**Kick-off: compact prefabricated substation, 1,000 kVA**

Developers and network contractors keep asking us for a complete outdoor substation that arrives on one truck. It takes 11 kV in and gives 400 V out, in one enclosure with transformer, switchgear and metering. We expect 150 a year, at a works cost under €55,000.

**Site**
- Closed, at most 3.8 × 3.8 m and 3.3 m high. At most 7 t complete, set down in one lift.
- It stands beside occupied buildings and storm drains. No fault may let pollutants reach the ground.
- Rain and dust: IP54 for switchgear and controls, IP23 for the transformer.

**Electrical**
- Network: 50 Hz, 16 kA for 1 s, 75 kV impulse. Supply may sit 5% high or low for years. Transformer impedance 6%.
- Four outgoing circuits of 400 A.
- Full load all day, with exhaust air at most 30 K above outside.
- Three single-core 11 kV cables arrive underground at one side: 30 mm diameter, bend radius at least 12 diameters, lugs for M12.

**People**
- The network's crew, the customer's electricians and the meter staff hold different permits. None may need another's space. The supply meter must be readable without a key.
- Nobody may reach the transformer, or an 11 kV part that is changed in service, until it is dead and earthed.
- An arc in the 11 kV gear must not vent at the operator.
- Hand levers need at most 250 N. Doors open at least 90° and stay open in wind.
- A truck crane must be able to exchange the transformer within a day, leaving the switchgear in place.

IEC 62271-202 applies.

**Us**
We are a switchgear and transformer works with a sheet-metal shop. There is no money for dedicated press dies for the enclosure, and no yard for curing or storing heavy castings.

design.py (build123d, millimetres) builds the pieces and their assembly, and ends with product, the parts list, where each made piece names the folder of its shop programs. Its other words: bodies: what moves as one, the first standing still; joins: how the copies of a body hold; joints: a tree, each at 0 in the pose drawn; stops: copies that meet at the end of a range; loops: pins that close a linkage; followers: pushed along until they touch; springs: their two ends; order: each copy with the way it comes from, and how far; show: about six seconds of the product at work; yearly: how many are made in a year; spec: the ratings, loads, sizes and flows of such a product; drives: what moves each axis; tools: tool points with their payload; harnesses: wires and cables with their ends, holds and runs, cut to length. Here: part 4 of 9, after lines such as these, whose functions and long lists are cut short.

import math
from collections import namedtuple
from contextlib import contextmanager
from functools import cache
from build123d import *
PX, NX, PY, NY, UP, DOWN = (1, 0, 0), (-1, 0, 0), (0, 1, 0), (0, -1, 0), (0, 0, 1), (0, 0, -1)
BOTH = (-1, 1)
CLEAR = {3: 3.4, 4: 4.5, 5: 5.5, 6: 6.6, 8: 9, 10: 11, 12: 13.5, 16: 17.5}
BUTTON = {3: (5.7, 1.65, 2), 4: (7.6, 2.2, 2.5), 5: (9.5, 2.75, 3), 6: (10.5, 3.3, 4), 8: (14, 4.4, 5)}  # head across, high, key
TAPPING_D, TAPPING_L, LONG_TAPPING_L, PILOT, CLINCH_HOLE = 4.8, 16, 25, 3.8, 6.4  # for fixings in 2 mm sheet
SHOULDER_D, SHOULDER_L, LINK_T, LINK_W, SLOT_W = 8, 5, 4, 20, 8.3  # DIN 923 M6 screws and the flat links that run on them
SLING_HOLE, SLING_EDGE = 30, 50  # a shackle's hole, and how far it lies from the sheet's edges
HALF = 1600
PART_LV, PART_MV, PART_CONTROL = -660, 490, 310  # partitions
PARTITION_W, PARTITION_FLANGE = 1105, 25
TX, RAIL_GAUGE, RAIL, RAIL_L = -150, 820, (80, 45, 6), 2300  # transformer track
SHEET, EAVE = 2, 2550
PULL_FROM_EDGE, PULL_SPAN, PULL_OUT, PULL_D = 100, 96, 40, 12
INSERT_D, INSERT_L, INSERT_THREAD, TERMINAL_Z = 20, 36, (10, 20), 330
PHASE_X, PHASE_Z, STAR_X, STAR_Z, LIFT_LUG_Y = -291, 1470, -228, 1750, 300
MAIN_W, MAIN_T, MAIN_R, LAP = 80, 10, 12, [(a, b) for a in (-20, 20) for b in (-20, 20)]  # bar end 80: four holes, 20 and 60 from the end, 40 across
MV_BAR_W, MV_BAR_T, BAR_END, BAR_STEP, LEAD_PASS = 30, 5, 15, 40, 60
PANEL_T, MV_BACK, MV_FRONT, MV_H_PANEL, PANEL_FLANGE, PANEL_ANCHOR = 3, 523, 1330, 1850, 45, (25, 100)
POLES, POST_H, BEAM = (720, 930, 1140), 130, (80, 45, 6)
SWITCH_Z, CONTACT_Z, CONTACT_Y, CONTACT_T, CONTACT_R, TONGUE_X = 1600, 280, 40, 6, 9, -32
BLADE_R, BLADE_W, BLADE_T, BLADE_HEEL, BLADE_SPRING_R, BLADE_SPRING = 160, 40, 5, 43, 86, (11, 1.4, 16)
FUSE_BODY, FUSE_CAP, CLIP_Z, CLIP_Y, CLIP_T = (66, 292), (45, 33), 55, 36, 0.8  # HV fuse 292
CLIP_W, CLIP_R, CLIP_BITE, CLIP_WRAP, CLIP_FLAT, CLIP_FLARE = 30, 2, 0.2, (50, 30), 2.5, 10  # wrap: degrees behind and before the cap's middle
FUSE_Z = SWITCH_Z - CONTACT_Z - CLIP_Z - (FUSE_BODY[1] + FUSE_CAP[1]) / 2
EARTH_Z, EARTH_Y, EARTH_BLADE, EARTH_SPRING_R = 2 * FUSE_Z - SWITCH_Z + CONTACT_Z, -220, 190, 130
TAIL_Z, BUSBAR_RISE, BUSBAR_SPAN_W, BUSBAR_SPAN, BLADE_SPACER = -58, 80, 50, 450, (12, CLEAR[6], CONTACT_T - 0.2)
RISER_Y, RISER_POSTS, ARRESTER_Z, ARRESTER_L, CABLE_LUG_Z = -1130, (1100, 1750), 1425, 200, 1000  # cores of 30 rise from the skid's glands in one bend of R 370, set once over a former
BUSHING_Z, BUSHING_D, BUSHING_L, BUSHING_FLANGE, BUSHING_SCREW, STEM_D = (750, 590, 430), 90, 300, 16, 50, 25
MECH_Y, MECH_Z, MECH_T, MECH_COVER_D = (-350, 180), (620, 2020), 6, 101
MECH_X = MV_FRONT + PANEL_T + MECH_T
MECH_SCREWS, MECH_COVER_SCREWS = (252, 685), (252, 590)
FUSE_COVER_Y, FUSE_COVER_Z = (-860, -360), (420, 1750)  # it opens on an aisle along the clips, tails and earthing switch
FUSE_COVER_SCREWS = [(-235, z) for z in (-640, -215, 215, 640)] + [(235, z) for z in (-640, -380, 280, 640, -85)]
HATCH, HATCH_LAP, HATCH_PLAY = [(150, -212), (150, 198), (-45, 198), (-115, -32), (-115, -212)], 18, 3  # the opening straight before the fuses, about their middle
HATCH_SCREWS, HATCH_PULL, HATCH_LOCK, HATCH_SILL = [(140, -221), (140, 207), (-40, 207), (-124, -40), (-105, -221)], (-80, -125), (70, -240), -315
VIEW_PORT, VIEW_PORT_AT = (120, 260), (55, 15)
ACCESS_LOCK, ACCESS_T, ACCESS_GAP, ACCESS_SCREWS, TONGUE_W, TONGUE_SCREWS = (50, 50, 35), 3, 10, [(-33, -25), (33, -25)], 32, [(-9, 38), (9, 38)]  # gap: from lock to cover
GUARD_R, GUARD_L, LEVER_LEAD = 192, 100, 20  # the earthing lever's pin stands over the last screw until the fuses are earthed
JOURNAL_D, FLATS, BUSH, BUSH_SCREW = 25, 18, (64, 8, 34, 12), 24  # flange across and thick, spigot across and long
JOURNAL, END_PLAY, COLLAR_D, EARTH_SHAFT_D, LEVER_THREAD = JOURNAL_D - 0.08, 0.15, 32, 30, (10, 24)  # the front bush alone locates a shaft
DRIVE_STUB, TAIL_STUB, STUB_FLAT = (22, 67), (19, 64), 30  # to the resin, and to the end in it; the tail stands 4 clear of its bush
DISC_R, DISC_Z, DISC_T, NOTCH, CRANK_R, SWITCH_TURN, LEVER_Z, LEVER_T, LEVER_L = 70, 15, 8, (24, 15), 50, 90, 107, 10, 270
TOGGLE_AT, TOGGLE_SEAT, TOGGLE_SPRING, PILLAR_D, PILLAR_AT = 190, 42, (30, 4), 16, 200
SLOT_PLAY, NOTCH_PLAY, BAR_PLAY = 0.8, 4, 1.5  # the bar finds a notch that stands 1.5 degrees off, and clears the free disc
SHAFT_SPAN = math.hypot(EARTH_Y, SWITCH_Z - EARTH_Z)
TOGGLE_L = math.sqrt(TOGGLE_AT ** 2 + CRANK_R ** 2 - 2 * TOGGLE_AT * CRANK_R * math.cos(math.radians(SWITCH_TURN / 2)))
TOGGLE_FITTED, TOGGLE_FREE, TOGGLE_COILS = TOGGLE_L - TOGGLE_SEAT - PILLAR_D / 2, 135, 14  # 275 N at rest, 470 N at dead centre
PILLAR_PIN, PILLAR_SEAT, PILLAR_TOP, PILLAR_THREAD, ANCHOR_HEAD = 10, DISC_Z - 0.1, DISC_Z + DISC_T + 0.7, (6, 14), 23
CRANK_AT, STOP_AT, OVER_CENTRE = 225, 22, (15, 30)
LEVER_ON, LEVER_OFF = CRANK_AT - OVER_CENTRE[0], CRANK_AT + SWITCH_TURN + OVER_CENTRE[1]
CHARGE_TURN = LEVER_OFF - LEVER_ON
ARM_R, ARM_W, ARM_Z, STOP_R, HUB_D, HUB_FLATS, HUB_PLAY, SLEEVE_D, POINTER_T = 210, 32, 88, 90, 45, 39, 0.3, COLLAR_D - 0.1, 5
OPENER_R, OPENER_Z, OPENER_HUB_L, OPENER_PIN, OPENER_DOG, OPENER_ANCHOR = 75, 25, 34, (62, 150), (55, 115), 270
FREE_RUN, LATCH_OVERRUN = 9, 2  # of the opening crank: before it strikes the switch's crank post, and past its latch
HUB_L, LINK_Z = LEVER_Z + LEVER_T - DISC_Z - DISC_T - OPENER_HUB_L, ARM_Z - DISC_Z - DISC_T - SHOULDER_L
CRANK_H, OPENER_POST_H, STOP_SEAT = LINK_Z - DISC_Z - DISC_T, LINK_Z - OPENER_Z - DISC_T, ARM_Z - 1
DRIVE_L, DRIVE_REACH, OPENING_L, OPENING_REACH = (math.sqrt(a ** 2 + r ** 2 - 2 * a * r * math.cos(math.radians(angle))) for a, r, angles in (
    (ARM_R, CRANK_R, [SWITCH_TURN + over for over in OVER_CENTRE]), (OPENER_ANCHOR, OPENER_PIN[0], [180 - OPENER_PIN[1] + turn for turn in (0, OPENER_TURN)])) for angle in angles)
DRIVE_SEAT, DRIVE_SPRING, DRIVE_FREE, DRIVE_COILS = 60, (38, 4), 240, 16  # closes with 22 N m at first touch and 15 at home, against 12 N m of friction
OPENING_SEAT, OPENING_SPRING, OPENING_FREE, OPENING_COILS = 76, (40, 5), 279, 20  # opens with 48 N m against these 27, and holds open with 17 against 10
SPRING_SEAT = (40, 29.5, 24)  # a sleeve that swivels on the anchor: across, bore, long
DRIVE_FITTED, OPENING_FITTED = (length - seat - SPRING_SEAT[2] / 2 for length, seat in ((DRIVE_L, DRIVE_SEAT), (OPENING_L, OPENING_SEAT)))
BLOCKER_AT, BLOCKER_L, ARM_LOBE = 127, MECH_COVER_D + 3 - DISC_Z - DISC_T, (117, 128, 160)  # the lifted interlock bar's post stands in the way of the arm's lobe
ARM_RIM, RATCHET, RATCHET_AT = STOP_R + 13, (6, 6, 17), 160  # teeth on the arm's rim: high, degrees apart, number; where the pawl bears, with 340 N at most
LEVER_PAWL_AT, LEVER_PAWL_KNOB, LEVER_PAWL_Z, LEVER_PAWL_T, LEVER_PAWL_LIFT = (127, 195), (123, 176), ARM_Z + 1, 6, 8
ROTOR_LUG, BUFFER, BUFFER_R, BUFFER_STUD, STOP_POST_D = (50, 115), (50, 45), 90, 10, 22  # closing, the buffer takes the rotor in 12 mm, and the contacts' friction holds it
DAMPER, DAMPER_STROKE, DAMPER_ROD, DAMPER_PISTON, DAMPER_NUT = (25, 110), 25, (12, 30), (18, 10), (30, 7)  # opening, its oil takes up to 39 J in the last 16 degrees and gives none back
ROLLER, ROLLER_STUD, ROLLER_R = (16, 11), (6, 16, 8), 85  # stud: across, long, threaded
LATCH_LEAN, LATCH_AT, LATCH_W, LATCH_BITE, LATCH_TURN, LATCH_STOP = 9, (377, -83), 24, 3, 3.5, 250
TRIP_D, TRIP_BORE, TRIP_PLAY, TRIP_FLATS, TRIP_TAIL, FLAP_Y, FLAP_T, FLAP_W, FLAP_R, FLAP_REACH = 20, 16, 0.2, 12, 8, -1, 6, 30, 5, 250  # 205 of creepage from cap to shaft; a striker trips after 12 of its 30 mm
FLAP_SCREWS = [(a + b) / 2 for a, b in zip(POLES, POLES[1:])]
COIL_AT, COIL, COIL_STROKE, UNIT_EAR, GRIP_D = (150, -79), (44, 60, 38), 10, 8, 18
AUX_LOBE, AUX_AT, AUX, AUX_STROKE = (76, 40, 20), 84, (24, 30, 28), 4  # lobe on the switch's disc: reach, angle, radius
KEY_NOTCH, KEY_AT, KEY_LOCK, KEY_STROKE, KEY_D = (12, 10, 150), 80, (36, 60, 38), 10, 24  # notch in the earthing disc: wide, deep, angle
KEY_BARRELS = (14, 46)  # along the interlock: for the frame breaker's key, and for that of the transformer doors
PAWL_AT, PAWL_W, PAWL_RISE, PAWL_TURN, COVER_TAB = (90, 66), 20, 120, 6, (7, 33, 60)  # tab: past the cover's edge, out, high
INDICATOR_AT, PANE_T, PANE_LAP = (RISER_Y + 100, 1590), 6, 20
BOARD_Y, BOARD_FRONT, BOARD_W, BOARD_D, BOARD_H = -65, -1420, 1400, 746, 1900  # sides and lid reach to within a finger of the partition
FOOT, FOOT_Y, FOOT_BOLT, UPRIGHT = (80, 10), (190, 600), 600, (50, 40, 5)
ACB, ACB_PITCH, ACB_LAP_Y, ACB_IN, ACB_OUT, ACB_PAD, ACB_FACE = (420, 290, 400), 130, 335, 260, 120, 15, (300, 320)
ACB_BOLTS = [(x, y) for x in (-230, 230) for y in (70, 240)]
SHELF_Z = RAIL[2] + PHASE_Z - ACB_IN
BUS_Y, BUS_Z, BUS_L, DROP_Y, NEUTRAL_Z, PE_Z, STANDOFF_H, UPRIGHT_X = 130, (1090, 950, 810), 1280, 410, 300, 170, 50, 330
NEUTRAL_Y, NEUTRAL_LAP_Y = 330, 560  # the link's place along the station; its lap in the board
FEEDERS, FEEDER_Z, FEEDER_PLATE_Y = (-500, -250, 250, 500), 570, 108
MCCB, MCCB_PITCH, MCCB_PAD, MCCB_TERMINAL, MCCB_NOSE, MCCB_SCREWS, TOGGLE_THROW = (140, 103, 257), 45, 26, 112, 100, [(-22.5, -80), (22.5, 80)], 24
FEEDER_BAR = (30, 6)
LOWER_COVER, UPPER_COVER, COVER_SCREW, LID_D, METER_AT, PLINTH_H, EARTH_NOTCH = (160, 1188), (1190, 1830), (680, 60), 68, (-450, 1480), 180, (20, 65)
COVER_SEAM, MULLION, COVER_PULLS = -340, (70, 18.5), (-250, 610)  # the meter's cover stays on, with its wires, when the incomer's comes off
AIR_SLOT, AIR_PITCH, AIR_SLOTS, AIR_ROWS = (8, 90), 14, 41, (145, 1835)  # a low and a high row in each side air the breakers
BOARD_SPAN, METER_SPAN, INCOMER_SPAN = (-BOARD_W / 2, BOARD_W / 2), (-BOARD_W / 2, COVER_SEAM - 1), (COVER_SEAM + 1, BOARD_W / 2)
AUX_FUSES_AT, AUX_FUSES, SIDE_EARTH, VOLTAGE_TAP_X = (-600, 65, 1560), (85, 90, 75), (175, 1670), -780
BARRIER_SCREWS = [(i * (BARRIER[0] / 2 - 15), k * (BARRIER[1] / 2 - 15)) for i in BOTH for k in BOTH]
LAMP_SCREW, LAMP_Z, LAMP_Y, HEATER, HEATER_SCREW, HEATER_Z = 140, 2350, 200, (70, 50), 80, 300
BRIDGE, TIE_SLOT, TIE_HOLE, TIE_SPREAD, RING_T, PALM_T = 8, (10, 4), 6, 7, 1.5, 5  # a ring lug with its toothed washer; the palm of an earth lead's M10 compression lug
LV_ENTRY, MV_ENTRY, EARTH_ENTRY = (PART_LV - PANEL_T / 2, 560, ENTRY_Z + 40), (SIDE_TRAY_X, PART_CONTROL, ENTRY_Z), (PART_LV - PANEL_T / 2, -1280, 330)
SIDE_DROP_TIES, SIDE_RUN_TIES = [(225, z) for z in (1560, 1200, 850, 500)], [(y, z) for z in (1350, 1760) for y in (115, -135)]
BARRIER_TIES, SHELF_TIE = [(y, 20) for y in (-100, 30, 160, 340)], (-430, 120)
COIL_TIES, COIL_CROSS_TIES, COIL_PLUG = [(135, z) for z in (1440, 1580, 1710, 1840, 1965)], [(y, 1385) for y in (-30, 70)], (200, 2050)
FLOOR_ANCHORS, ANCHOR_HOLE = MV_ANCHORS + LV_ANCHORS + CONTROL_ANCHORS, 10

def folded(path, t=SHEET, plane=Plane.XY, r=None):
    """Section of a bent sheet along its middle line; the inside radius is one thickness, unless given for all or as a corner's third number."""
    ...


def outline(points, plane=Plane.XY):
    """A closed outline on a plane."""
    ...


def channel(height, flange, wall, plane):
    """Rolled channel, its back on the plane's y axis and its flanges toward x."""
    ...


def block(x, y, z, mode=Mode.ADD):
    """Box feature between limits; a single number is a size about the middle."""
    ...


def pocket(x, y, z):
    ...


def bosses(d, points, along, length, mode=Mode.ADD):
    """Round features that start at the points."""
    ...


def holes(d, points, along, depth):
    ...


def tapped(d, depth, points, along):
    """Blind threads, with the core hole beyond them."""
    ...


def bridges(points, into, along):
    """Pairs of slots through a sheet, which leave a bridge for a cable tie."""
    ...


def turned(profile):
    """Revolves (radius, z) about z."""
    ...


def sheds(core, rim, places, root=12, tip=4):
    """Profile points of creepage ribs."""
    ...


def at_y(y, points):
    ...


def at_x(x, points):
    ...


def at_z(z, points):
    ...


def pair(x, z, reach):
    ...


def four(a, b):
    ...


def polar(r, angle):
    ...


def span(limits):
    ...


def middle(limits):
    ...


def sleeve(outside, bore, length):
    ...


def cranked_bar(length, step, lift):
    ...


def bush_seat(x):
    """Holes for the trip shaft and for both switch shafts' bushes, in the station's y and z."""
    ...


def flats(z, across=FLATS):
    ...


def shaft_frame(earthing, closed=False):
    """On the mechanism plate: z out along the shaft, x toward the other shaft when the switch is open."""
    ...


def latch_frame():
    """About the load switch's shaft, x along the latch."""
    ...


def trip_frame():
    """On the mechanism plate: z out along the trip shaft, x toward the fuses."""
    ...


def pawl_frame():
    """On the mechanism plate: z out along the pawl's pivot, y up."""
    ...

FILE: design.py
@cache
def make_shock_absorber():
    """Threaded all along; its nose, on z = 0, is the open switch's stop."""
    (rod, guide), (piston, length) = DAMPER_ROD, DAMPER_PISTON
    with BuildPart() as part:
        bosses(DAMPER[0], [(0, 0, 0)], DOWN, DAMPER[1])
        holes(rod + 0.2, [(0, 0, 0)], DOWN, guide)
        holes(piston + 0.2, [(0, 0, -guide)], DOWN, length + DAMPER_STROKE + 1)
    return part.part


@cache
def make_absorber_rod():
    (rod, guide), (piston, length) = DAMPER_ROD, DAMPER_PISTON
    with BuildPart() as part:
        bosses(rod, [(0, 0, -guide)], UP, guide + DAMPER_STROKE)
        fillet(part.edges().sort_by(Axis.Z)[-1], 3)
        bosses(piston, [(0, 0, -guide)], DOWN, length)
    return part.part


@cache
def make_absorber_nut():
    with BuildPart() as part:
        with BuildSketch():
            RegularPolygon(DAMPER_NUT[0] / 2, 6, major_radius=False)
            Circle(DAMPER[0] / 2, mode=Mode.SUBTRACT)
        extrude(amount=DAMPER_NUT[1])
    return part.part


def arc_slot(r, start, turn, pin=PILLAR_PIN):
    """The pin runs free of its sides and meets its ends."""
    short = math.degrees((SLOT_PLAY - 0.1) / r)
    with BuildSketch() as section:
        with BuildLine(mode=Mode.PRIVATE):
            arc = CenterArc((0, 0), r, start + short, turn - 2 * short)
        SlotArc(arc, pin + 2 * SLOT_PLAY)
    return section.sketch


def flatted_hole(d=JOURNAL_D, across=FLATS, turn=0):
    with BuildSketch() as section:
        Circle(d / 2 + 0.1)
        Rectangle(2 * d, across + 0.2, rotation=turn, mode=Mode.INTERSECT)
    return section.sketch


@cache
def make_lever_spacer():
    return sleeve(COLLAR_D, JOURNAL_D + 1, LEVER_Z - DISC_Z - DISC_T)


def lever(d, across, lead=0):
    with BuildPart() as part:
        with BuildSketch():
            Circle(d / 2 + 13.5)
            with Locations((0, LEVER_L / 2)):
                SlotCenterToCenter(LEVER_L, 28, rotation=90)
            add(flatted_hole(d, across, lead), mode=Mode.SUBTRACT)
        extrude(amount=LEVER_T)
        holes(8, [(0, LEVER_L, 0)], UP, LEVER_T)
    return part.part


@cache
def make_switch_lever():
    with BuildPart() as part:
        add(lever(JOURNAL_D, FLATS, LEVER_LEAD))
        holes(PILLAR_PIN + 0.2, [(0, GUARD_R, 0)], UP, LEVER_T)
    return part.part


@cache
def make_charging_lever():
    return lever(HUB_D, HUB_FLATS)


@cache
def make_position_pointer():
    """Clamped to the shaft's end, it points as the blades do."""
    with BuildPart() as part:
        with BuildSketch():
            Circle(HUB_D / 2)
            Polygon((0, -18), (60, -2), (60, 2), (0, 18), align=None)
            Circle(CLEAR[10] / 2, mode=Mode.SUBTRACT)
        extrude(amount=POINTER_T)
    return part.part


@cache
def make_bearing_sleeve():
    """Clamps the latch disc to the shaft; both hubs turn on it."""
    return sleeve(SLEEVE_D, JOURNAL_D, OPENER_HUB_L + HUB_L + HUB_PLAY)


@cache
def make_charging_hub():
    with BuildPart() as part:
        add(sleeve(HUB_D, COLLAR_D, HUB_L))
        flats((HUB_L - LEVER_T, HUB_L), HUB_FLATS)
    return part.part


@cache
def make_charging_arm():
    """Carries the drive spring's anchor. The stop post runs in its outer slot, the inner one picks up the opening crank's dog, and the crank's screw passes the hole.
    The last tooth of the ratchet stands a degree short of where the latch takes the load."""
    (reach, *lobe), (high, pitch, teeth), last = ARM_LOBE, RATCHET, RATCHET_AT - LEVER_OFF + LATCH_OVERRUN + 1
    with BuildPart() as part:
        with BuildSketch():
            Polygon((0, 0), *(polar(2 * reach, a) for a in lobe), align=None)
            Circle(reach, mode=Mode.INTERSECT)
            Circle(ARM_RIM)
            with PolarLocations(0, teeth, last, teeth * pitch):
                Polygon((ARM_RIM - 2, 0), (ARM_RIM + high, 0), polar(ARM_RIM + high, 0.5), polar(ARM_RIM - 0.5, pitch - 0.5), align=None)
            with Locations((ARM_R / 2, 0)):
                SlotCenterToCenter(ARM_R, ARM_W)
            add(arc_slot(STOP_R, STOP_AT - LEVER_OFF, CHARGE_TURN), mode=Mode.SUBTRACT)
            add(arc_slot(OPENER_DOG[0], OPENER_DOG[1] + LATCH_OVERRUN - LEVER_OFF, CHARGE_TURN + FREE_RUN), mode=Mode.SUBTRACT)
            Circle(HUB_D / 2 + 0.1, mode=Mode.SUBTRACT)
        extrude(amount=DISC_T)
        holes(PILLAR_PIN + 0.2, [(ARM_R, 0, 0)], UP, DISC_T)
        holes(16, at_z(0, [polar(CRANK_R, SWITCH_TURN + OVER_CENTRE[0])]), UP, DISC_T)
    return part.part


def lever_pawl_frame():
    return shaft_frame(False) * Pos(*polar(*LEVER_PAWL_AT))


def lever_pawl_knob():
    """From the pawl's pivot."""
    return Vector(polar(*LEVER_PAWL_KNOB)) - Vector(polar(*LEVER_PAWL_AT))


@cache
def make_lever_pawl():
    """Its weight drops the hook into the arm's ratchet, so that neither spring can throw the lever back. To close, it is lifted by its knob once the hand has the lever's load."""
    (r, pivot), clear, knob = LEVER_PAWL_AT, ARM_RIM + RATCHET[0] + 2, LEVER_PAWL_KNOB[1]
    hook = [(r - 10, pivot), (clear + 2, knob), (clear, RATCHET_AT), (ARM_RIM, RATCHET_AT), (ARM_RIM, RATCHET_AT - 0.5), (clear, RATCHET_AT - 5), (clear + 12, RATCHET_AT - 5), (clear + 23, knob), (r + 10, pivot)]
    with BuildPart() as part:
        with BuildSketch():
            with Locations(polar(-r, pivot)):
                add(outline([polar(*p) for p in hook]))
            Circle(12)
            Circle(PILLAR_PIN / 2 + 0.15, mode=Mode.SUBTRACT)
        extrude(amount=LEVER_PAWL_T)
        holes(8, [lever_pawl_knob()], UP, LEVER_PAWL_T)
    return part.part


@cache
def make_pawl_post():
    top = LEVER_PAWL_Z + LEVER_PAWL_T + HUB_PLAY
    with BuildPart() as part:
        pillar(LEVER_PAWL_Z - 0.1, top, STOP_POST_D)
        tapped(*PILLAR_THREAD, [(0, 0, top)], DOWN)
    return part.part


@cache
def make_latch_roller():
    """Cam follower KR16; its stud seats on z = 0."""
    with BuildPart() as part:
        bosses(ROLLER_STUD[0], [(0, 0, 0)], DOWN, ROLLER_STUD[1])
        bosses(12, [(0, 0, 0)], UP, 0.6)
        bosses(ROLLER[0], [(0, 0, 0.6)], UP, ROLLER[1])
    return part.part


def latch_edge():
    """The side of the latch that faces roller and trip coil, from its pivot."""
    return -ROLLER_R - ROLLER[0] / 2 - 1 - LATCH_AT[1]


@cache
def make_trip_latch():
    """The roller lifts the hook by its ramp and it falls in behind; the load draws it inward."""
    face, tip, edge, w = -LATCH_AT[0] - ROLLER[0] / 2, LATCH_BITE - ROLLER_R - LATCH_AT[1], latch_edge(), LATCH_W / 2
    hook = [(face, edge), (face, tip), (face - 6, tip), (face - 32, tip - 10), (face - 32, edge - LATCH_W)]
    with BuildPart() as part:
        with BuildSketch():
            Polygon((0, w), (-60, edge), *hook, (-60, edge - LATCH_W), (0, -w), align=None)
            Circle(TRIP_D)
            add(flatted_hole(TRIP_BORE - TRIP_PLAY, TRIP_FLATS, (latch_frame().inverse() * trip_frame()).orientation.Z), mode=Mode.SUBTRACT)
        extrude(amount=DISC_T)
    return part.part


def trip_stations():
    """Along the trip shaft: its back end, both shoulders and its front end."""
    return MV_BACK - MECH_X - TRIP_TAIL, MV_BACK - MECH_X + TAIL_STUB[0], -MECH_T - END_PLAY, DISC_Z + DISC_T - 0.5


@cache
def make_trip_shaft():
    tail, back, front, end = trip_stations()
    with BuildPart() as part:
        bosses(TRIP_BORE - TRIP_PLAY, [(0, 0, tail)], UP, end - tail)
        bosses(TRIP_D, [(0, 0, back)], UP, front - back)
        flats((DISC_Z, end), TRIP_FLATS)
        tapped(*PILLAR_THREAD, [(0, 0, end)], DOWN)
        with Locations((0, FLAP_Y, -MECH_X)):
            pocket(TRIP_D, (-TRIP_D, 0), (POLES[0] - FLAP_W, POLES[-1] + FLAP_W))
            holes(6, [(0, 0, x) for x in FLAP_SCREWS], PY, TRIP_D)
    return part.part


@cache
def make_striker_flap():
    """One finger lies over each fuse, so that any striker opens all three poles."""
    with BuildPart() as part:
        with BuildSketch() as comb:
            Rectangle(POLES[-1] - POLES[0] + FLAP_W, FLAP_W)
            with Locations(*[(x - POLES[1], 0) for x in POLES]):
                Rectangle(FLAP_W, FLAP_REACH, align=(Align.CENTER, Align.MIN))
            fillet(comb.vertices(), FLAP_R)
        extrude(amount=-FLAP_T)
        holes(CLEAR[6], [(x - POLES[1], 0, 0) for x in FLAP_SCREWS], DOWN, FLAP_T)
    return part.part


def unit_screws(size):
    return pair(0, size[1] / 2, size[0] / 2 + UNIT_EAR)


def plunger_case(size, stroke, spare=0):
    """Bought unit that stands on z = 0; its plunger leaves it toward -y, level with the discs."""
    width, length, height = size
    with BuildPart() as part:
        block(width, (0, length), (0, height))
        block(width + 4 * UNIT_EAR, (length / 4, 3 * length / 4), (0, 3))
        holes(CLEAR[4], at_z(0, unit_screws(size)), UP, 3)
        with Locations((0, 0, DISC_Z + DISC_T / 2)):
            holes(8.2, [(0, 0, 0)], PY, length / 2)
            holes(12.2, [(0, length / 2 - stroke, 0)], PY, length / 4 + stroke + spare)
    return part.part


def plunger(size, reach):
    with BuildPart() as part:
        with Locations((0, 0, DISC_Z + DISC_T / 2)):
            bosses(8, [(0, -reach, 0)], PY, size[1] / 2 + reach)
            bosses(12, [(0, size[1] / 2, 0)], PY, size[1] / 4)
        chamfer(part.edges().sort_by(Axis.Y)[0], 2)
    return part.part


@cache
def make_trip_coil():
    return plunger_case(COIL, COIL_STROKE)


@cache
def make_trip_plunger():
    return plunger(COIL, COIL_AT[1] - LATCH_AT[1] - latch_edge())


@cache
def make_auxiliary_switch():
    return plunger_case(AUX, AUX_STROKE, 1)


@cache
def make_auxiliary_plunger():
    return plunger(AUX, AUX_AT - AUX_LOBE[0])


@cache
def make_key_interlock():
    """The only key of the transformer doors and the fuse hatch, whose locks keep it while they are open. It comes out here once the bolt holds the earth on, for which the frame breaker's key must be in the other barrel."""
    with BuildPart() as part:
        add(plunger_case(KEY_LOCK, KEY_STROKE))
        bosses(KEY_D, [(0, y, KEY_LOCK[2]) for y in KEY_BARRELS], UP, MECH_COVER_D - KEY_LOCK[2])
        bosses(KEY_D - 2, [(0, KEY_BARRELS[1] - 1, MECH_COVER_D + 9)], PY, 2)  # the key, which turns
        with Locations((0, KEY_BARRELS[0], MECH_COVER_D)):
            pocket(2, 12, (-8, 0))  # for the frame breaker's key
    return part.part


@cache
def make_key_bolt():
    return plunger(KEY_LOCK, KEY_AT - DISC_R - BAR_PLAY)


def grip(length):
    with BuildPart() as part:
        turned([(0, -8), (4, -8), (4, 0), (GRIP_D / 2, 0), (GRIP_D / 2, length - 38), (12, length - 28), (12, length - 4), (8, length), (0, length)])
    return part.part


@cache
def make_grip():
    return grip(80)


@cache
def make_long_grip():
    return grip(120)

def spring_link(spring, seat, anchor, reach, crank=CRANK_R):
    """Guides the spring; its fork runs on the pin that lies at anchor from the shaft, and at most at reach from the crank."""
    outside, wire = spring
    with BuildPart() as part:
        with BuildSketch():
            with Locations((seat / 2, 0)):
                SlotCenterToCenter(seat, LINK_W)
            with Locations((seat, 0)):
                Rectangle(8, outside + 2, align=(Align.MAX, Align.CENTER))
                Rectangle(round(reach) + 14 - seat, outside - 2 * wire - 1, align=(Align.MIN, Align.CENTER))
            with Locations((anchor, 0)):
                SlotCenterToCenter(2 * crank + 4, SLOT_W, mode=Mode.SUBTRACT)
            Circle(SLOT_W / 2, mode=Mode.SUBTRACT)
        extrude(amount=LINK_T)
    return part.part


@cache
def make_toggle_link():
    return spring_link(TOGGLE_SPRING, TOGGLE_SEAT, TOGGLE_AT, TOGGLE_L)


@cache
def make_drive_link():
    return spring_link(DRIVE_SPRING, DRIVE_SEAT, ARM_R, DRIVE_REACH)


@cache
def make_drive_spring():
    outside, wire = DRIVE_SPRING
    return sleeve(outside, outside - 2 * wire, DRIVE_FITTED)


@cache
def make_opening_link():
    return spring_link(OPENING_SPRING, OPENING_SEAT, OPENER_ANCHOR, OPENING_REACH, OPENER_PIN[0])


@cache
def make_opening_spring():
    outside, wire = OPENING_SPRING
    return sleeve(outside, outside - 2 * wire, OPENING_FITTED)


@cache
def make_spring_seat():
    """Its fork swivels on the anchor, its face bears the whole of the spring's end coil, and the link runs through it."""
    outside, _, length = SPRING_SEAT
    with BuildPart() as part:
        add(sleeve(*SPRING_SEAT))
        holes(PILLAR_D + 0.2, [(-outside / 2, 0, length / 2)], PX, outside)
        pocket(outside, PILLAR_D + 0.2, (length / 2, length))
    return part.part


@cache
def make_toggle_spring():
    outside, wire = TOGGLE_SPRING
    return sleeve(outside, outside - 2 * wire, TOGGLE_FITTED)


def anchor_head(neck):
    """Profile from the groove for a link's fork to the axis."""
    r = PILLAR_D / 2
    return [(r, neck), (SHOULDER_D / 2, neck), (SHOULDER_D / 2, neck + SHOULDER_L), (r, neck + SHOULDER_L), (r, neck + ANCHOR_HEAD), (0, neck + ANCHOR_HEAD)]


@cache
def make_toggle_anchor():
    with BuildPart() as part:
        turned([(0, -MECH_T), (PILLAR_PIN / 2, -MECH_T), (PILLAR_PIN / 2, 0), (PILLAR_D / 2, 0), *anchor_head(DISC_Z + DISC_T)])
    return part.part


@cache
def make_opening_anchor():
    foot = LINK_Z - ANCHOR_HEAD
    with BuildPart() as part:
        pillar(foot, d=STOP_POST_D)
        turned([(0, foot), (PILLAR_D / 2, foot), *anchor_head(LINK_Z)])
    return part.part


def pillar(seat, top=None, d=PILLAR_D):
    """Its spigot is welded into a plate under z = 0; from the seat a pin goes on to the top."""
    bosses(PILLAR_PIN, [(0, 0, -MECH_T)], UP, MECH_T + (top or seat))
    bosses(d, [(0, 0, 0)], UP, seat)


@cache
def make_mechanism_pillar():
    with BuildPart() as part:
        pillar(PILLAR_SEAT, PILLAR_TOP)
        tapped(*PILLAR_THREAD, [(0, 0, PILLAR_TOP)], DOWN)
    return part.part


def crank_post(height):
    with BuildPart() as part:
        pillar(height)
        tapped(*PILLAR_THREAD, [(0, 0, height)], DOWN)
    return part.part


@cache
def make_crank_post():
    return crank_post(CRANK_H)


@cache
def make_opening_post():
    return crank_post(OPENER_POST_H)


@cache
def make_opening_dog():
    with BuildPart() as part:
        pillar(STOP_SEAT - OPENER_Z - DISC_T, ARM_Z - OPENER_Z, STOP_POST_D)
    return part.part


@cache
def make_lever_blocker():
    with BuildPart() as part:
        pillar(BLOCKER_L)
    return part.part


@cache
def make_stop_post():
    with BuildPart() as part:
        pillar(STOP_SEAT, ARM_Z + DISC_T, STOP_POST_D)
    return part.part


@cache
def make_interlock_pin():
    with BuildPart() as part:
        pillar(GUARD_L)
    return part.part


@cache
def make_interlock_bar():
    """One end is always in a disc's notch, so only one switch can be closed; drawn about the point midway between the shafts."""
    reach = SHAFT_SPAN / 2 - DISC_R
    with BuildPart() as part:
        block((BAR_PLAY - reach, reach + NOTCH[1] - BAR_PLAY), NOTCH[0], (0, DISC_T))
        with BuildSketch():
            with Locations(*[(s * (SHAFT_SPAN / 2 - PILLAR_AT) + NOTCH[1] / 2, 0) for s in BOTH]):
                SlotOverall(NOTCH[1] + PILLAR_PIN + 0.2, PILLAR_PIN + 0.6)
        extrude(amount=DISC_T, mode=Mode.SUBTRACT)
        holes(8, [(0, 0, 0)], UP, DISC_T)
        holes(PILLAR_PIN + 0.2, [(BLOCKER_AT - SHAFT_SPAN / 2, 0, 0)], UP, DISC_T)
    return part.part


def mechanism_pins():
    """Places of five pillars (two guides, the earthing disc's stop, the pawl's pivot, the latch's stop), the stop post and both fixed spring anchors."""
    main, earth = shaft_frame(False), shaft_frame(True)
    latch_stop = latch_frame() * Pos(*LATCH_AT) * Rot(0, 0, LATCH_TURN) * Pos(-LATCH_STOP, latch_edge() - LATCH_W - PILLAR_PIN / 2)
    return [main * Pos(PILLAR_AT, 0), earth * Pos(PILLAR_AT, 0), earth * Pos(0, -CRANK_R), pawl_frame(), latch_stop,
            main * Pos(*polar(STOP_R, STOP_AT)), earth * Pos(-TOGGLE_AT, 0), main * Pos(-OPENER_ANCHOR, 0)]


def mechanism_units():
    """Frame and size of the trip coil, the auxiliary switch and the key interlock."""
    facing = lambda earthing, angle, r: shaft_frame(earthing, True) * Rot(0, 0, angle - 90) * Pos(0, r)
    return (latch_frame() * Pos(*COIL_AT), COIL), (facing(False, AUX_LOBE[1], AUX_AT), AUX), (facing(True, KEY_NOTCH[2], KEY_AT), KEY_LOCK)


def hatch_plane():
    """Before the middle of the fuses, on the mechanism plate and in its coordinates."""
    return Plane.YZ.shift_origin((0, -middle(MECH_Y), FUSE_Z - middle(MECH_Z)))


def hatch_corners(margin):
    """The corners of the fuse opening, with each side moved out by the margin."""
    corners = [Vector(p) for p in HATCH]
    normals = [(b - a).normalized().cross(Vector(UP)) for a, b in zip(corners, corners[1:] + corners[:1])]
    return [tuple(p + (a + b) * (margin / (1 + a.dot(b))))[:2] for p, a, b in zip(corners, normals[-1:] + normals, normals)]


def hatch_recess(margin, end):
    """The line by which the mechanism cover stands back from hatch and lock, open toward y = end."""
    top, knee, foot = hatch_corners(HATCH_LAP + HATCH_PLAY + margin)[2:]
    return [(end, top[1]), top, knee, foot, (-margin, HATCH_SILL - margin), (end, HATCH_SILL - margin)]


@cache
def make_mechanism_plate():
    with BuildPart() as part:
        block((-MECH_T, 0), span(MECH_Y), span(MECH_Z))
        holes(CLEAR[6], at_x(0, four(*MECH_SCREWS) + four(*MECH_COVER_SCREWS)), NX, MECH_T)
        extrude(outline(HATCH, hatch_plane()), amount=-MECH_T, mode=Mode.SUBTRACT)
        with Locations(hatch_plane()):
            holes(6, at_z(0, HATCH_SCREWS), DOWN, MECH_T)
            with Locations(HATCH_LOCK):
                holes(5, at_z(0, ACCESS_SCREWS), DOWN, MECH_T)
        with Locations((-MECH_X, -middle(MECH_Y), -middle(MECH_Z))):
            bush_seat(MECH_X)
            holes(PILLAR_PIN + 0.2, [at.position for at in (*mechanism_pins(), lever_pawl_frame())], NX, MECH_T)
            holes(TIE_HOLE, [(MECH_X, y + s * TIE_SPREAD, z) for y, z in COIL_TIES for s in BOTH], NX, MECH_T)
            holes(TIE_HOLE, [(MECH_X, y, z + s * TIE_SPREAD) for y, z in COIL_CROSS_TIES for s in BOTH], NX, MECH_T)
            for at, size in mechanism_units():
                with Locations(at):
                    holes(4, at_z(0, unit_screws(size)), DOWN, MECH_T)
    return part.part


@cache
def make_mechanism_cover():
    """Its ends are folded in to a finger's width from the plate; a slot steadies the lever blocker, and the pawl's tail leaves by a notch.
    It is cut back round the fuse hatch, and the edge of a hole stops the lever pawl's knob."""
    m, foot, end = SHEET / 2, span(MECH_Y) / 2, MECH_SCREWS[1] - 12
    side, face = foot - 28, MECH_COVER_D - m
    home, key = Pos(-MECH_X, -middle(MECH_Y), -middle(MECH_Z)), mechanism_units()[2][0]
    with BuildPart() as part:
        extrude(folded([(m, -foot), (m, -side), (face, -side), (face, side), (m, side), (m, foot)]), amount=end - 1.5 * SHEET, both=True)
        extrude(folded([(10, -end), (face, -end), (face, end), (10, end)], plane=Plane.XZ), amount=side - 1.5 * SHEET, both=True)
        holes(CLEAR[6], at_x(0, four(*MECH_COVER_SCREWS)), PX, SHEET)
        extrude(outline(hatch_recess(0, MECH_Y[1]), hatch_plane()), amount=MECH_COVER_D, mode=Mode.SUBTRACT)
        with Locations(home * lever_pawl_frame() * Rot(0, 0, LEVER_PAWL_LIFT - math.degrees(4 / lever_pawl_knob().length))):
            holes(GRIP_D + 8, [lever_pawl_knob()], UP, MECH_COVER_D)
        with Locations(home * key):
            holes(KEY_D + 4, [(0, y, 0) for y in KEY_BARRELS], UP, MECH_COVER_D)
        with Locations(home * pawl_frame() * Pos(0, PAWL_RISE)):
            pocket((-foot, 0), (-26, 14), (-1, DISC_Z + DISC_T + 3))
        with Locations(home * shaft_frame(False)):
            for d, x in ((HUB_D, 0), (COLLAR_D, SHAFT_SPAN)):
                holes(d + 4, [(x, 0, 0)], UP, MECH_COVER_D)
            pocket((SHAFT_SPAN / 2 - NOTCH[1] - 14, SHAFT_SPAN / 2 + 14), 28, (0, MECH_COVER_D))
            pocket((BLOCKER_AT - NOTCH[1] - 10, BLOCKER_AT + 10), PILLAR_D + 2, (0, MECH_COVER_D))
    return part.part


@cache
def make_fuse_cover():
    m, tab = PANEL_T / 2, (span(FUSE_COVER_Y) - PANEL_T) / 2 + COVER_TAB[0]
    with BuildPart() as part:
        block((0, PANEL_T), span(FUSE_COVER_Y), span(FUSE_COVER_Z))
        extrude(folded([(m, tab - 20), (m, tab), (COVER_TAB[1], tab)], PANEL_T, Plane.XY.offset(pawl_frame().position.Z + PAWL_RISE - middle(FUSE_COVER_Z))), amount=COVER_TAB[2] / 2, both=True)
        holes(CLEAR[6], at_x(0, FUSE_COVER_SCREWS), PX, PANEL_T)
    return part.part


@cache
def make_hatch_surround():
    """Shuts the mechanism off from the recess in its cover."""
    with BuildPart() as part:
        extrude(folded(hatch_recess(SHEET / 2, HATCH[0][0] - SHEET), plane=Plane.YZ.offset(SHEET)), amount=MECH_COVER_D - 2 * SHEET)
    return part.part


@cache
def make_fuse_hatch():
    """The fuses are pushed sideways out of their clips and drawn straight out here, the front one first."""
    with BuildPart() as part:
        extrude(outline(hatch_corners(HATCH_LAP), Plane.YZ), amount=PANEL_T)
        fillet(part.edges().filter_by(Axis.X), 6)
        holes(CLEAR[6], at_x(0, HATCH_SCREWS), PX, PANEL_T)
        holes(CLEAR[5], [(0, HATCH_PULL[0], HATCH_PULL[1] + s * PULL_SPAN / 2) for s in BOTH], PX, PANEL_T)
        with Locations((0, *HATCH_LOCK)):
            holes(5, at_x(0, TONGUE_SCREWS), PX, PANEL_T)
        with Locations((0, *VIEW_PORT_AT)):
            pocket(3 * PANEL_T, *VIEW_PORT)
    return part.part


@cache
def make_access_lock():
    """Stands on z = 0, with the cover toward +y; the key frees the tongue from the slot and is then trapped."""
    width, length, height = ACCESS_LOCK
    with BuildPart() as part:
        block(width, (-length, 0), (0, height))
        block(width + 4 * UNIT_EAR, (-length / 4, -3 * length / 4), (0, ACCESS_T))
        holes(CLEAR[5], at_z(0, ACCESS_SCREWS), UP, ACCESS_T)
        with Locations((0, -ACCESS_GAP, 0)):
            pocket(TONGUE_W + 1, ACCESS_T + 1, (height - 20, height))
        with Locations((0, KEY_D / 2 + 4 - length, height)):
            bosses(KEY_D, [(0, 0, 0)], UP, 8)
            pocket(2, 12, (0, 8))
    return part.part


@cache
def make_access_tongue():
    m, height = ACCESS_T / 2, ACCESS_LOCK[2]
    path = [(TONGUE_SCREWS[0][1] + 8, PANEL_T + m), (ACCESS_GAP + 5, PANEL_T + m), (ACCESS_GAP + 5, height + 6), (-ACCESS_GAP, height + 6), (-ACCESS_GAP, height - 20)]
    with BuildPart() as part:
        extrude(folded(path, ACCESS_T, Plane.YZ), amount=TONGUE_W / 2, both=True)
        holes(CLEAR[5], at_z(PANEL_T, TONGUE_SCREWS), UP, ACCESS_T)
        holes(10, [(0, 0, height - 10)], NY, 2 * ACCESS_GAP)
    return part.part


@cache
def make_one_way_screw():
    across, high, _ = BUTTON[5]
    with BuildPart() as part:
        turned([(0, -10), (2.5, -10), (2.5, 0), (across / 2, 0), (across / 2, high / 2), (3, high), (0, high)])
        pocket(across, 1.2, (high / 2, high))
    return part.part


@cache
def make_fuse_window():
    with BuildPart() as part:
        block((-PANE_T, 0), VIEW_PORT[0] + 2 * PANE_LAP, VIEW_PORT[1] + 2 * PANE_LAP)
    return part.part


@cache
def make_fuse_clip():
    """HV clips 292, drawn sprung open by the fuse: each jaw lies round the cap, reaches past its middle and ends in a lead-in."""
    m, r, (behind, before) = CLIP_T / 2, FUSE_CAP[0] / 2 - CLIP_BITE, CLIP_WRAP

    def tangent(angle, length):
        return Vector(0, -CLIP_Y) + Vector(polar(r + m, angle)) + Vector(polar(length, angle + 90))

    neck, apex, mouth = tangent(behind, CLIP_FLAT), tangent(-before, (r + m) * math.tan(math.radians(sum(CLIP_WRAP) / 2))), tangent(-before, -CLIP_FLAT)
    lip = mouth + Vector(polar(CLIP_FLARE, before - 90))
    jaw = [(neck.X, -m), (neck.X, neck.Y), (apex.X, apex.Y, r), (mouth.X, mouth.Y), (lip.X, lip.Y)]
    with BuildPart() as part:
        extrude(folded([(-x, *rest) for x, *rest in jaw[::-1]] + jaw, CLIP_T, r=CLIP_R), amount=CLIP_W / 2, both=True)
        holes(CLEAR[8], [(0, 0, 0)], NY, CLIP_T)
    return part.part


@cache
def make_mv_fuse():
    with BuildPart() as part:
        Cylinder(FUSE_BODY[0] / 2, FUSE_BODY[1])
        Cylinder(FUSE_CAP[0] / 2, FUSE_BODY[1] + 2 * FUSE_CAP[1])
        with Locations((0, 0, FUSE_BODY[1] / 2 + FUSE_CAP[1] - 2)):
            add(sleeve(13, 10, 2), mode=Mode.SUBTRACT)  # round the striker, which shoots 30 up with 80 N
    return part.part


@cache
def make_mv_busbar():
    """From the line contact over the bay divider and down the cable bay to the cable lug."""
    m, top = -CONTACT_T / 2, SWITCH_Z + CONTACT_Z
    riser = RISER_Y - CONTACT_Y + CONTACT_T
    with BuildPart() as part:
        extrude(folded([(m, -20), (m, BUSBAR_RISE), (riser + m, BUSBAR_RISE), (riser + m, CABLE_LUG_Z - top - 20)], CONTACT_T, Plane.YZ, CONTACT_R), amount=BLADE_W / 2, both=True)
        with BuildSketch(Plane.XY.offset(BUSBAR_RISE)), Locations((0, riser / 2)):  # wider over the free span, for 40 kA peak
            RectangleRounded(BUSBAR_SPAN_W, 2 * BUSBAR_SPAN, BLADE_W / 2)
        extrude(amount=CONTACT_T / 2, both=True)
        holes(CLEAR[10], [(0, 0, 0)] + [(0, riser, z - top) for z in (*RISER_POSTS, ARRESTER_Z)], NY, CONTACT_T)
        holes(CLEAR[12], [(0, riser, CABLE_LUG_Z - top + z) for z in (0, 40)], NY, CONTACT_T)  # bar end 40
    return part.part


def fuse_tail(k):
    """From the lower fuse contact of pole k down and back to its wall bushing."""
    length = EARTH_Z + TAIL_Z - BUSHING_Z[k]
    return cranked_bar(length, length - BAR_STEP, POLES[k] + TONGUE_X - CONTACT_T / 2 - PART_MV - BUSHING_L / 2 - MV_BAR_T)


@cache
def make_short_fuse_tail():
    return fuse_tail(0)


@cache
def make_middle_fuse_tail():
    return fuse_tail(1)


@cache
def make_long_fuse_tail():
    return fuse_tail(2)


@cache
def make_surge_arrester():
    with BuildPart() as part:
        turned([(0, 0), (28, 0), *sheds(28, 48, range(40, 180, 30)), (28, ARRESTER_L), (0, ARRESTER_L)])
        holes(10, [(0, 0, 0), (0, 0, ARRESTER_L - 20)], UP, 20)
    return part.part


@cache
def make_wall_bushing():
    end, ribs = BUSHING_L / 2 - 5, range(45, 140, 22)
    with BuildPart() as part:
        turned([(STEM_D / 2, -end), (30, -end), *sheds(30, BUSHING_D / 2, [-z for z in ribs[::-1]]), (30, -30), (BUSHING_D / 2, -20), (BUSHING_D / 2, 20), (30, 30), *sheds(30, BUSHING_D / 2, ribs), (30, end), (STEM_D / 2, end)])
        with BuildSketch():
            RectangleRounded(2 * BUSHING_SCREW + 30, 2 * BUSHING_SCREW + 30, 15)
            Circle(20, mode=Mode.SUBTRACT)
        extrude(amount=BUSHING_FLANGE)
        holes(CLEAR[6], at_z(0, four(BUSHING_SCREW, BUSHING_SCREW)), UP, BUSHING_FLANGE)
    return part.part


@cache
def make_bushing_conductor():
    with BuildPart() as part:
        Cylinder(STEM_D / 2, BUSHING_L)
        for s in BOTH:
            tapped(*INSERT_THREAD, [(0, 0, s * BUSHING_L / 2)], (0, 0, -s))
    return part.part


@cache
def make_panel_instrument():
    """Meter 96: bezel on z = 0, case behind."""
    with BuildPart() as part:
        block(96, 96, (0, 8))
        block(91.6, 91.6, (-60, 0))
        pocket(76, (-15, 35), (7, 8))
        bosses(12, [(x, -31, 8) for x in (-25, 0, 25)], UP, 1.5)
    return part.part


# ======================================================================== LV board
def cover_screws(limits, across=BOARD_SPAN):
    return [(x - s * (BOARD_W / 2 - COVER_SCREW[0]), z) for s, x in zip(BOTH, across) for z in (limits[0] + COVER_SCREW[1], limits[1] - COVER_SCREW[1])]


def lid_screws():
    return [(x, BOARD_H - LID_D / 2) for x in (-COVER_SCREW[0], COVER_SEAM, COVER_SCREW[0])]


@cache
def board_side():
    """Drilled alike in both flanges, so that it serves left and right. Its air slots bar a finger."""
    m, y = SHEET / 2, (BOARD_D - SHEET) / 2
    with BuildPart() as part:
        extrude(folded([(40, -y), (m, -y), (m, y), (40, y)]), amount=BOARD_H)
        holes(PILOT, [(BOARD_W / 2 - x, -BOARD_D / 2, z) for x, z in cover_screws(LOWER_COVER) + cover_screws(UPPER_COVER) + lid_screws() if x > 0], PY, BOARD_D)
        holes(SLING_HOLE, at_x(0, pair(0, BOARD_H - SLING_EDGE, BOARD_D / 2 - SLING_EDGE)), PX, SHEET)
        with BuildSketch(Plane.YZ), Locations(*[(0, z) for z in AIR_ROWS]), GridLocations(AIR_PITCH, 0, AIR_SLOTS, 1):
            Rectangle(*AIR_SLOT)
        extrude(amount=SHEET, mode=Mode.SUBTRACT)
    return part.part


@cache
def make_board_side():
    """The earth lead leaves by its notch."""
    with BuildPart() as part:
        add(board_side())
        with Locations((0, -BOARD_D / 2, 0)):
            pocket(BOARD_W, *((0, size) for size in EARTH_NOTCH))
    return part.part


@cache
def make_metering_side():
    """The side that carries heater and wiring."""
    with BuildPart() as part:
        add(board_side())
        holes(PILOT, at_x(0, pair(0, HEATER_Z, HEATER_SCREW)), PX, SHEET)
        holes(CLINCH_HOLE, at_x(0, [SIDE_EARTH]), PX, SHEET)
        bridges(at_x(0, SIDE_DROP_TIES), PX, UP)
        bridges(at_x(0, SIDE_RUN_TIES), PX, PY)
    return part.part


@cache
def make_fuse_switch_bracket():
    """Holds the auxiliary fuse switch behind its window in the meter cover."""
    (reach, width, _), m = AUX_FUSES, SHEET / 2
    x = SHEET + m - BOARD_W / 2 - AUX_FUSES_AT[0]
    with BuildPart() as part:
        extrude(folded([(x, 30), (x, m), (width / 2 + 10, m)]), amount=reach + 20, both=True)
        holes(PILOT, [(0, 0, s * reach) for s in BOTH], PY, SHEET)
    return part.part


@cache
def make_board_plinth():
    with BuildPart() as part:
        block(BOARD_W - 20, (0, SHEET), (0, PLINTH_H))
    return part.part


def foot_bar(width, bolt):
    with BuildPart() as part:
        block(width - 2 * SHEET, FOOT[0], (0, FOOT[1]))
        holes(ANCHOR_HOLE, [(s * bolt, 0, 0) for s in BOTH], UP, FOOT[1])
    return part.part


@cache
def make_board_foot():
    return foot_bar(BOARD_W, FOOT_BOLT)


@cache
def make_breaker_shelf():
    m = -PANEL_T / 2
    with BuildPart() as part:
        extrude(folded([(20, -40), (20, m), (ACB[1] - 5, m), (ACB[1] - 5, -40)], PANEL_T, Plane.YZ), amount=BOARD_W / 2 - SHEET, both=True)
        holes(CLEAR[10], at_z(0, ACB_BOLTS), DOWN, PANEL_T)
        bridges(at_z(0, [SHELF_TIE]), DOWN, PX)
    return part.part


@cache
def make_busbar_upright():
    with BuildPart() as part:
        extrude(channel(*UPRIGHT, Plane((0, 0, FOOT[1]), x_dir=PY, z_dir=UP)), amount=SHELF_Z - PANEL_T - FOOT[1])
        holes(10, [(0, 0, z) for z in (*BUS_Z, NEUTRAL_Z, PE_Z)], PY, 5)
    return part.part


@cache
def make_feeder_plate():
    m = PANEL_T / 2
    with BuildPart() as part:
        extrude(folded([(30, -150), (m, -150), (m, 150), (30, 150)], PANEL_T, Plane.YZ), amount=BOARD_W / 2 - SHEET, both=True)
        with Locations(*[(x, 0, 0) for x in FEEDERS]):
            holes(5, at_y(0, MCCB_SCREWS), PY, PANEL_T)
    return part.part


@cache
def make_board_lid():
    """Notched for the partition's flanges, the barrier's screws and the cables."""
    m, seam = SHEET / 2, HALF - SHEET - PARTITION_W
    with BuildPart() as part:
        extrude(folded([(-m, -LID_D), (-m, SHEET + m), (BOARD_D + m, SHEET + m), (BOARD_D + m, -20)], plane=Plane.YZ), amount=BOARD_W / 2, both=True)
        holes(CLEAR[5], [(x, 0, z - BOARD_H) for x, z in lid_screws()], NY, SHEET)
        for y, width, depth in [(y, 16, 20) for y in (-seam, seam, *(p[0] for p in BARRIER_SCREWS[::2]))] + [(LV_ENTRY[1], 40, 80)]:
            with Locations((BOARD_Y - y, BOARD_D, 0)):
                pocket(width, 2 * depth, LID_D)
    return part.part


def board_cover(limits, windows, across=BOARD_SPAN):
    with BuildPart() as part:
        with Locations((0, 0, -limits[0])):
            block(across, (-SHEET, 0), limits)
            holes(CLEAR[5], at_y(0, cover_screws(limits, across)), NY, SHEET)
            for x, z, width, height in windows:
                with Locations((x, 0, z)):
                    pocket(width, 3 * SHEET, height)
    return part.part


@cache
def make_feeder_cover():
    return board_cover(LOWER_COVER, [(x, FEEDER_Z, MCCB_NOSE + 3, MCCB_NOSE + 3) for x in FEEDERS])


@cache
def make_incomer_cover():
    """Carries no wires, and lifts off by two handles."""
    with BuildPart() as part:
        add(board_cover(UPPER_COVER, [(0, SHELF_Z + ACB[2] / 2, ACB_FACE[0] + 4, ACB_FACE[1] + 4)], INCOMER_SPAN))
        holes(CLEAR[5], [(x, 0, (span(UPPER_COVER) + s * PULL_SPAN) / 2) for x in COVER_PULLS for s in BOTH], NY, SHEET)
    return part.part


@cache
def make_meter_cover():
    return board_cover(UPPER_COVER, [(*AUX_FUSES_AT[::2], AUX_FUSES[1] + 4, 2 * AUX_FUSES[0] - 20), (*METER_AT, 92, 92)], METER_SPAN)  # cutout 92


@cache
def make_cover_mullion():
    """Welded to the front of the breaker shelf and screwed to the lid, behind the seam of the two covers."""
    m, x, depth = SHEET / 2, (MULLION[0] - SHEET) / 2, MULLION[1]
    screws = cover_screws(UPPER_COVER, METER_SPAN)[2:] + cover_screws(UPPER_COVER, INCOMER_SPAN)[:2] + lid_screws()[1:2]
    with BuildPart() as part:
        extrude(folded([(-x, depth), (-x, m), (x, m), (x, depth)], plane=Plane.XY.offset(-40)), amount=BOARD_H - SHELF_Z + 30)
        holes(PILOT, [(x - COVER_SEAM, 0, z - SHELF_Z) for x, z in screws], PY, SHEET)
    return part.part


@cache
def make_frame_breaker():
    width, depth, height = ACB
    with BuildPart() as part:
        block(width, (10, depth), (0, height))
        block(width + 70, (40, depth - 20), (0, 4))
        holes(CLEAR[10], at_z(0, ACB_BOLTS), UP, 4)
        with Locations((0, 0, height / 2)):
            block(ACB_FACE[0], (-15, 10), ACB_FACE[1])
            pocket((-130, -50), (-15, -12), 240)  # trip unit
            pocket((100, 130), (-15, -5), 240)  # charging handle
            bosses(30, [(x, -15, 60) for x in (0, 55)], NY, 4)
            bosses(KEY_D, [(30, -15, -60)], NY, 6)  # lock, whose key comes out once the breaker is locked open
            bosses(KEY_D - 2, [(29, -30, -60)], PX, 2)
        with Locations((0, depth - 100, height)), GridLocations(ACB_PITCH, 14, 3, 10):
            pocket(90, 7, (-12, 0))  # vents of the arc chutes
        with Locations(*[(k * ACB_PITCH, ACB_LAP_Y, 0) for k in (-1, 0, 1)]):
            pad = (depth - ACB_LAP_Y, MAIN_W / 2)
            with Locations((MAIN_T / 2, 0, ACB_IN)):
                block((0, ACB_PAD), pad, MAIN_W)
                holes(12, at_x(0, LAP), PX, ACB_PAD)
            block(MAIN_W, pad, (ACB_OUT, ACB_OUT + ACB_PAD))
            holes(12, at_z(ACB_OUT, LAP), UP, ACB_PAD)
    return part.part


def dropper(k):
    """From under the breaker's lower pad down to the back of busbar k."""
    m, back, bus, z = -MAIN_T / 2, DROP_Y - ACB_LAP_Y, BUS_Y + 1.5 * MAIN_T - ACB_LAP_Y, BUS_Z[k] - SHELF_Z - ACB_OUT
    with BuildPart() as part:
        extrude(folded([(-MAIN_W / 2, m), (back, m), (back, z + 62), (bus, z + 62), (bus, z - MAIN_W / 2)], MAIN_T, Plane.YZ, MAIN_R), amount=MAIN_W / 2, both=True)
        holes(CLEAR[12], at_z(0, LAP), DOWN, MAIN_T)
        with Locations((0, bus, z)):
            holes(CLEAR[12], at_y(m, LAP), PY, MAIN_T)
    return part.part


@cache
def make_dropper_l1():
    return dropper(0)


@cache
def make_dropper_l2():
    return dropper(1)


@cache
def make_dropper_l3():
    return dropper(2)


@cache
def make_lv_busbar():
    """Drilled for any of the three phases."""
    with BuildPart() as part:
        block(BUS_L, (0, MAIN_T), MAIN_W)
        holes(CLEAR[10], [(s * UPRIGHT_X, 0, 0) for s in BOTH], PY, MAIN_T)
        holes(10, [(x + k * MCCB_PITCH, 0, 0) for x in FEEDERS for k in (-1, 0, 1)], PY, MAIN_T)
        holes(CLEAR[12], [(x + k * ACB_PITCH, 0, z) for x, z in LAP for k in (-1, 0, 1)], PY, MAIN_T)
    return part.part


def feeder_bar(k):
    """From a feeder breaker's upper terminal to the face of busbar k."""
    width, t = FEEDER_BAR
    m, y, z = -t / 2, BUS_Y - FEEDER_PLATE_Y + MCCB_PAD, BUS_Z[k] - FEEDER_Z - MCCB_TERMINAL
    with BuildPart() as part:
        extrude(folded([(m, -BAR_END), (m, z - BAR_STEP), (y + m, z - BAR_STEP), (y + m, z + BAR_END)], t, Plane.YZ, CONTACT_R), amount=width / 2, both=True)
        holes(CLEAR[10], [(0, 0, 0), (0, y, z)], NY, t)
    return part.part


@cache
def make_feeder_bar_l1():
    return feeder_bar(0)


@cache
def make_feeder_bar_l2():
    return feeder_bar(1)


@cache
def make_feeder_bar_l3():
    return feeder_bar(2)


def lug_holes(places, along):
    """A row of M10 threads for cable lugs; the two places at the uprights take the fixing bolts."""
    holes(10, [(k * UPRIGHT_X / 3, 0, 0) for k in places], along, MAIN_T)
    holes(CLEAR[10], at_y(0, pair(0, 0, UPRIGHT_X)), along, MAIN_T)


@cache
def make_neutral_bar():
    m, x, y = MAIN_T / 2, BOARD_Y - NEUTRAL_Y - 2 * MAIN_T, NEUTRAL_LAP_Y - BUS_Y
    with BuildPart() as part:
        extrude(folded([(BUS_L / 2, m), (x, m), (x, y + MAIN_W / 2)], MAIN_T, r=MAIN_R), amount=MAIN_W / 2, both=True)
        lug_holes(range(-3, 6), PY)
        with Locations((x, y, 0)):
            holes(CLEAR[12], at_x(-m, LAP), PX, MAIN_T)
    return part.part


@cache
def make_neutral_dropper():
    rise = RAIL[2] + STAR_Z - NEUTRAL_Z
    with BuildPart() as part:
        block(MAIN_T, MAIN_W, (-MAIN_W / 2, rise + MAIN_W / 2))
        with Locations((0, 0, 0), (0, 0, rise)):
            holes(CLEAR[12], at_x(-MAIN_T / 2, LAP), PX, MAIN_T)
    return part.part


@cache
def make_lv_earth_bar():
    with BuildPart() as part:
        block(BUS_L, (-MAIN_T, 0), MAIN_W / 2)
        lug_holes(range(-5, 6), NY)
    return part.part


@cache
def make_star_point_bond():
    """The one link between neutral and earth."""
    m, drop = -CONTACT_T / 2, PE_Z - NEUTRAL_Z
    with BuildPart() as part:
        extrude(folded([(m, 20), (m, drop / 2), (STANDOFF_H + m, drop / 2), (STANDOFF_H + m, drop - 20)], CONTACT_T, Plane.YZ, CONTACT_R), amount=30, both=True)
        holes(CLEAR[10], [(0, 0, 0), (0, STANDOFF_H, drop)], NY, CONTACT_T)
    return part.part
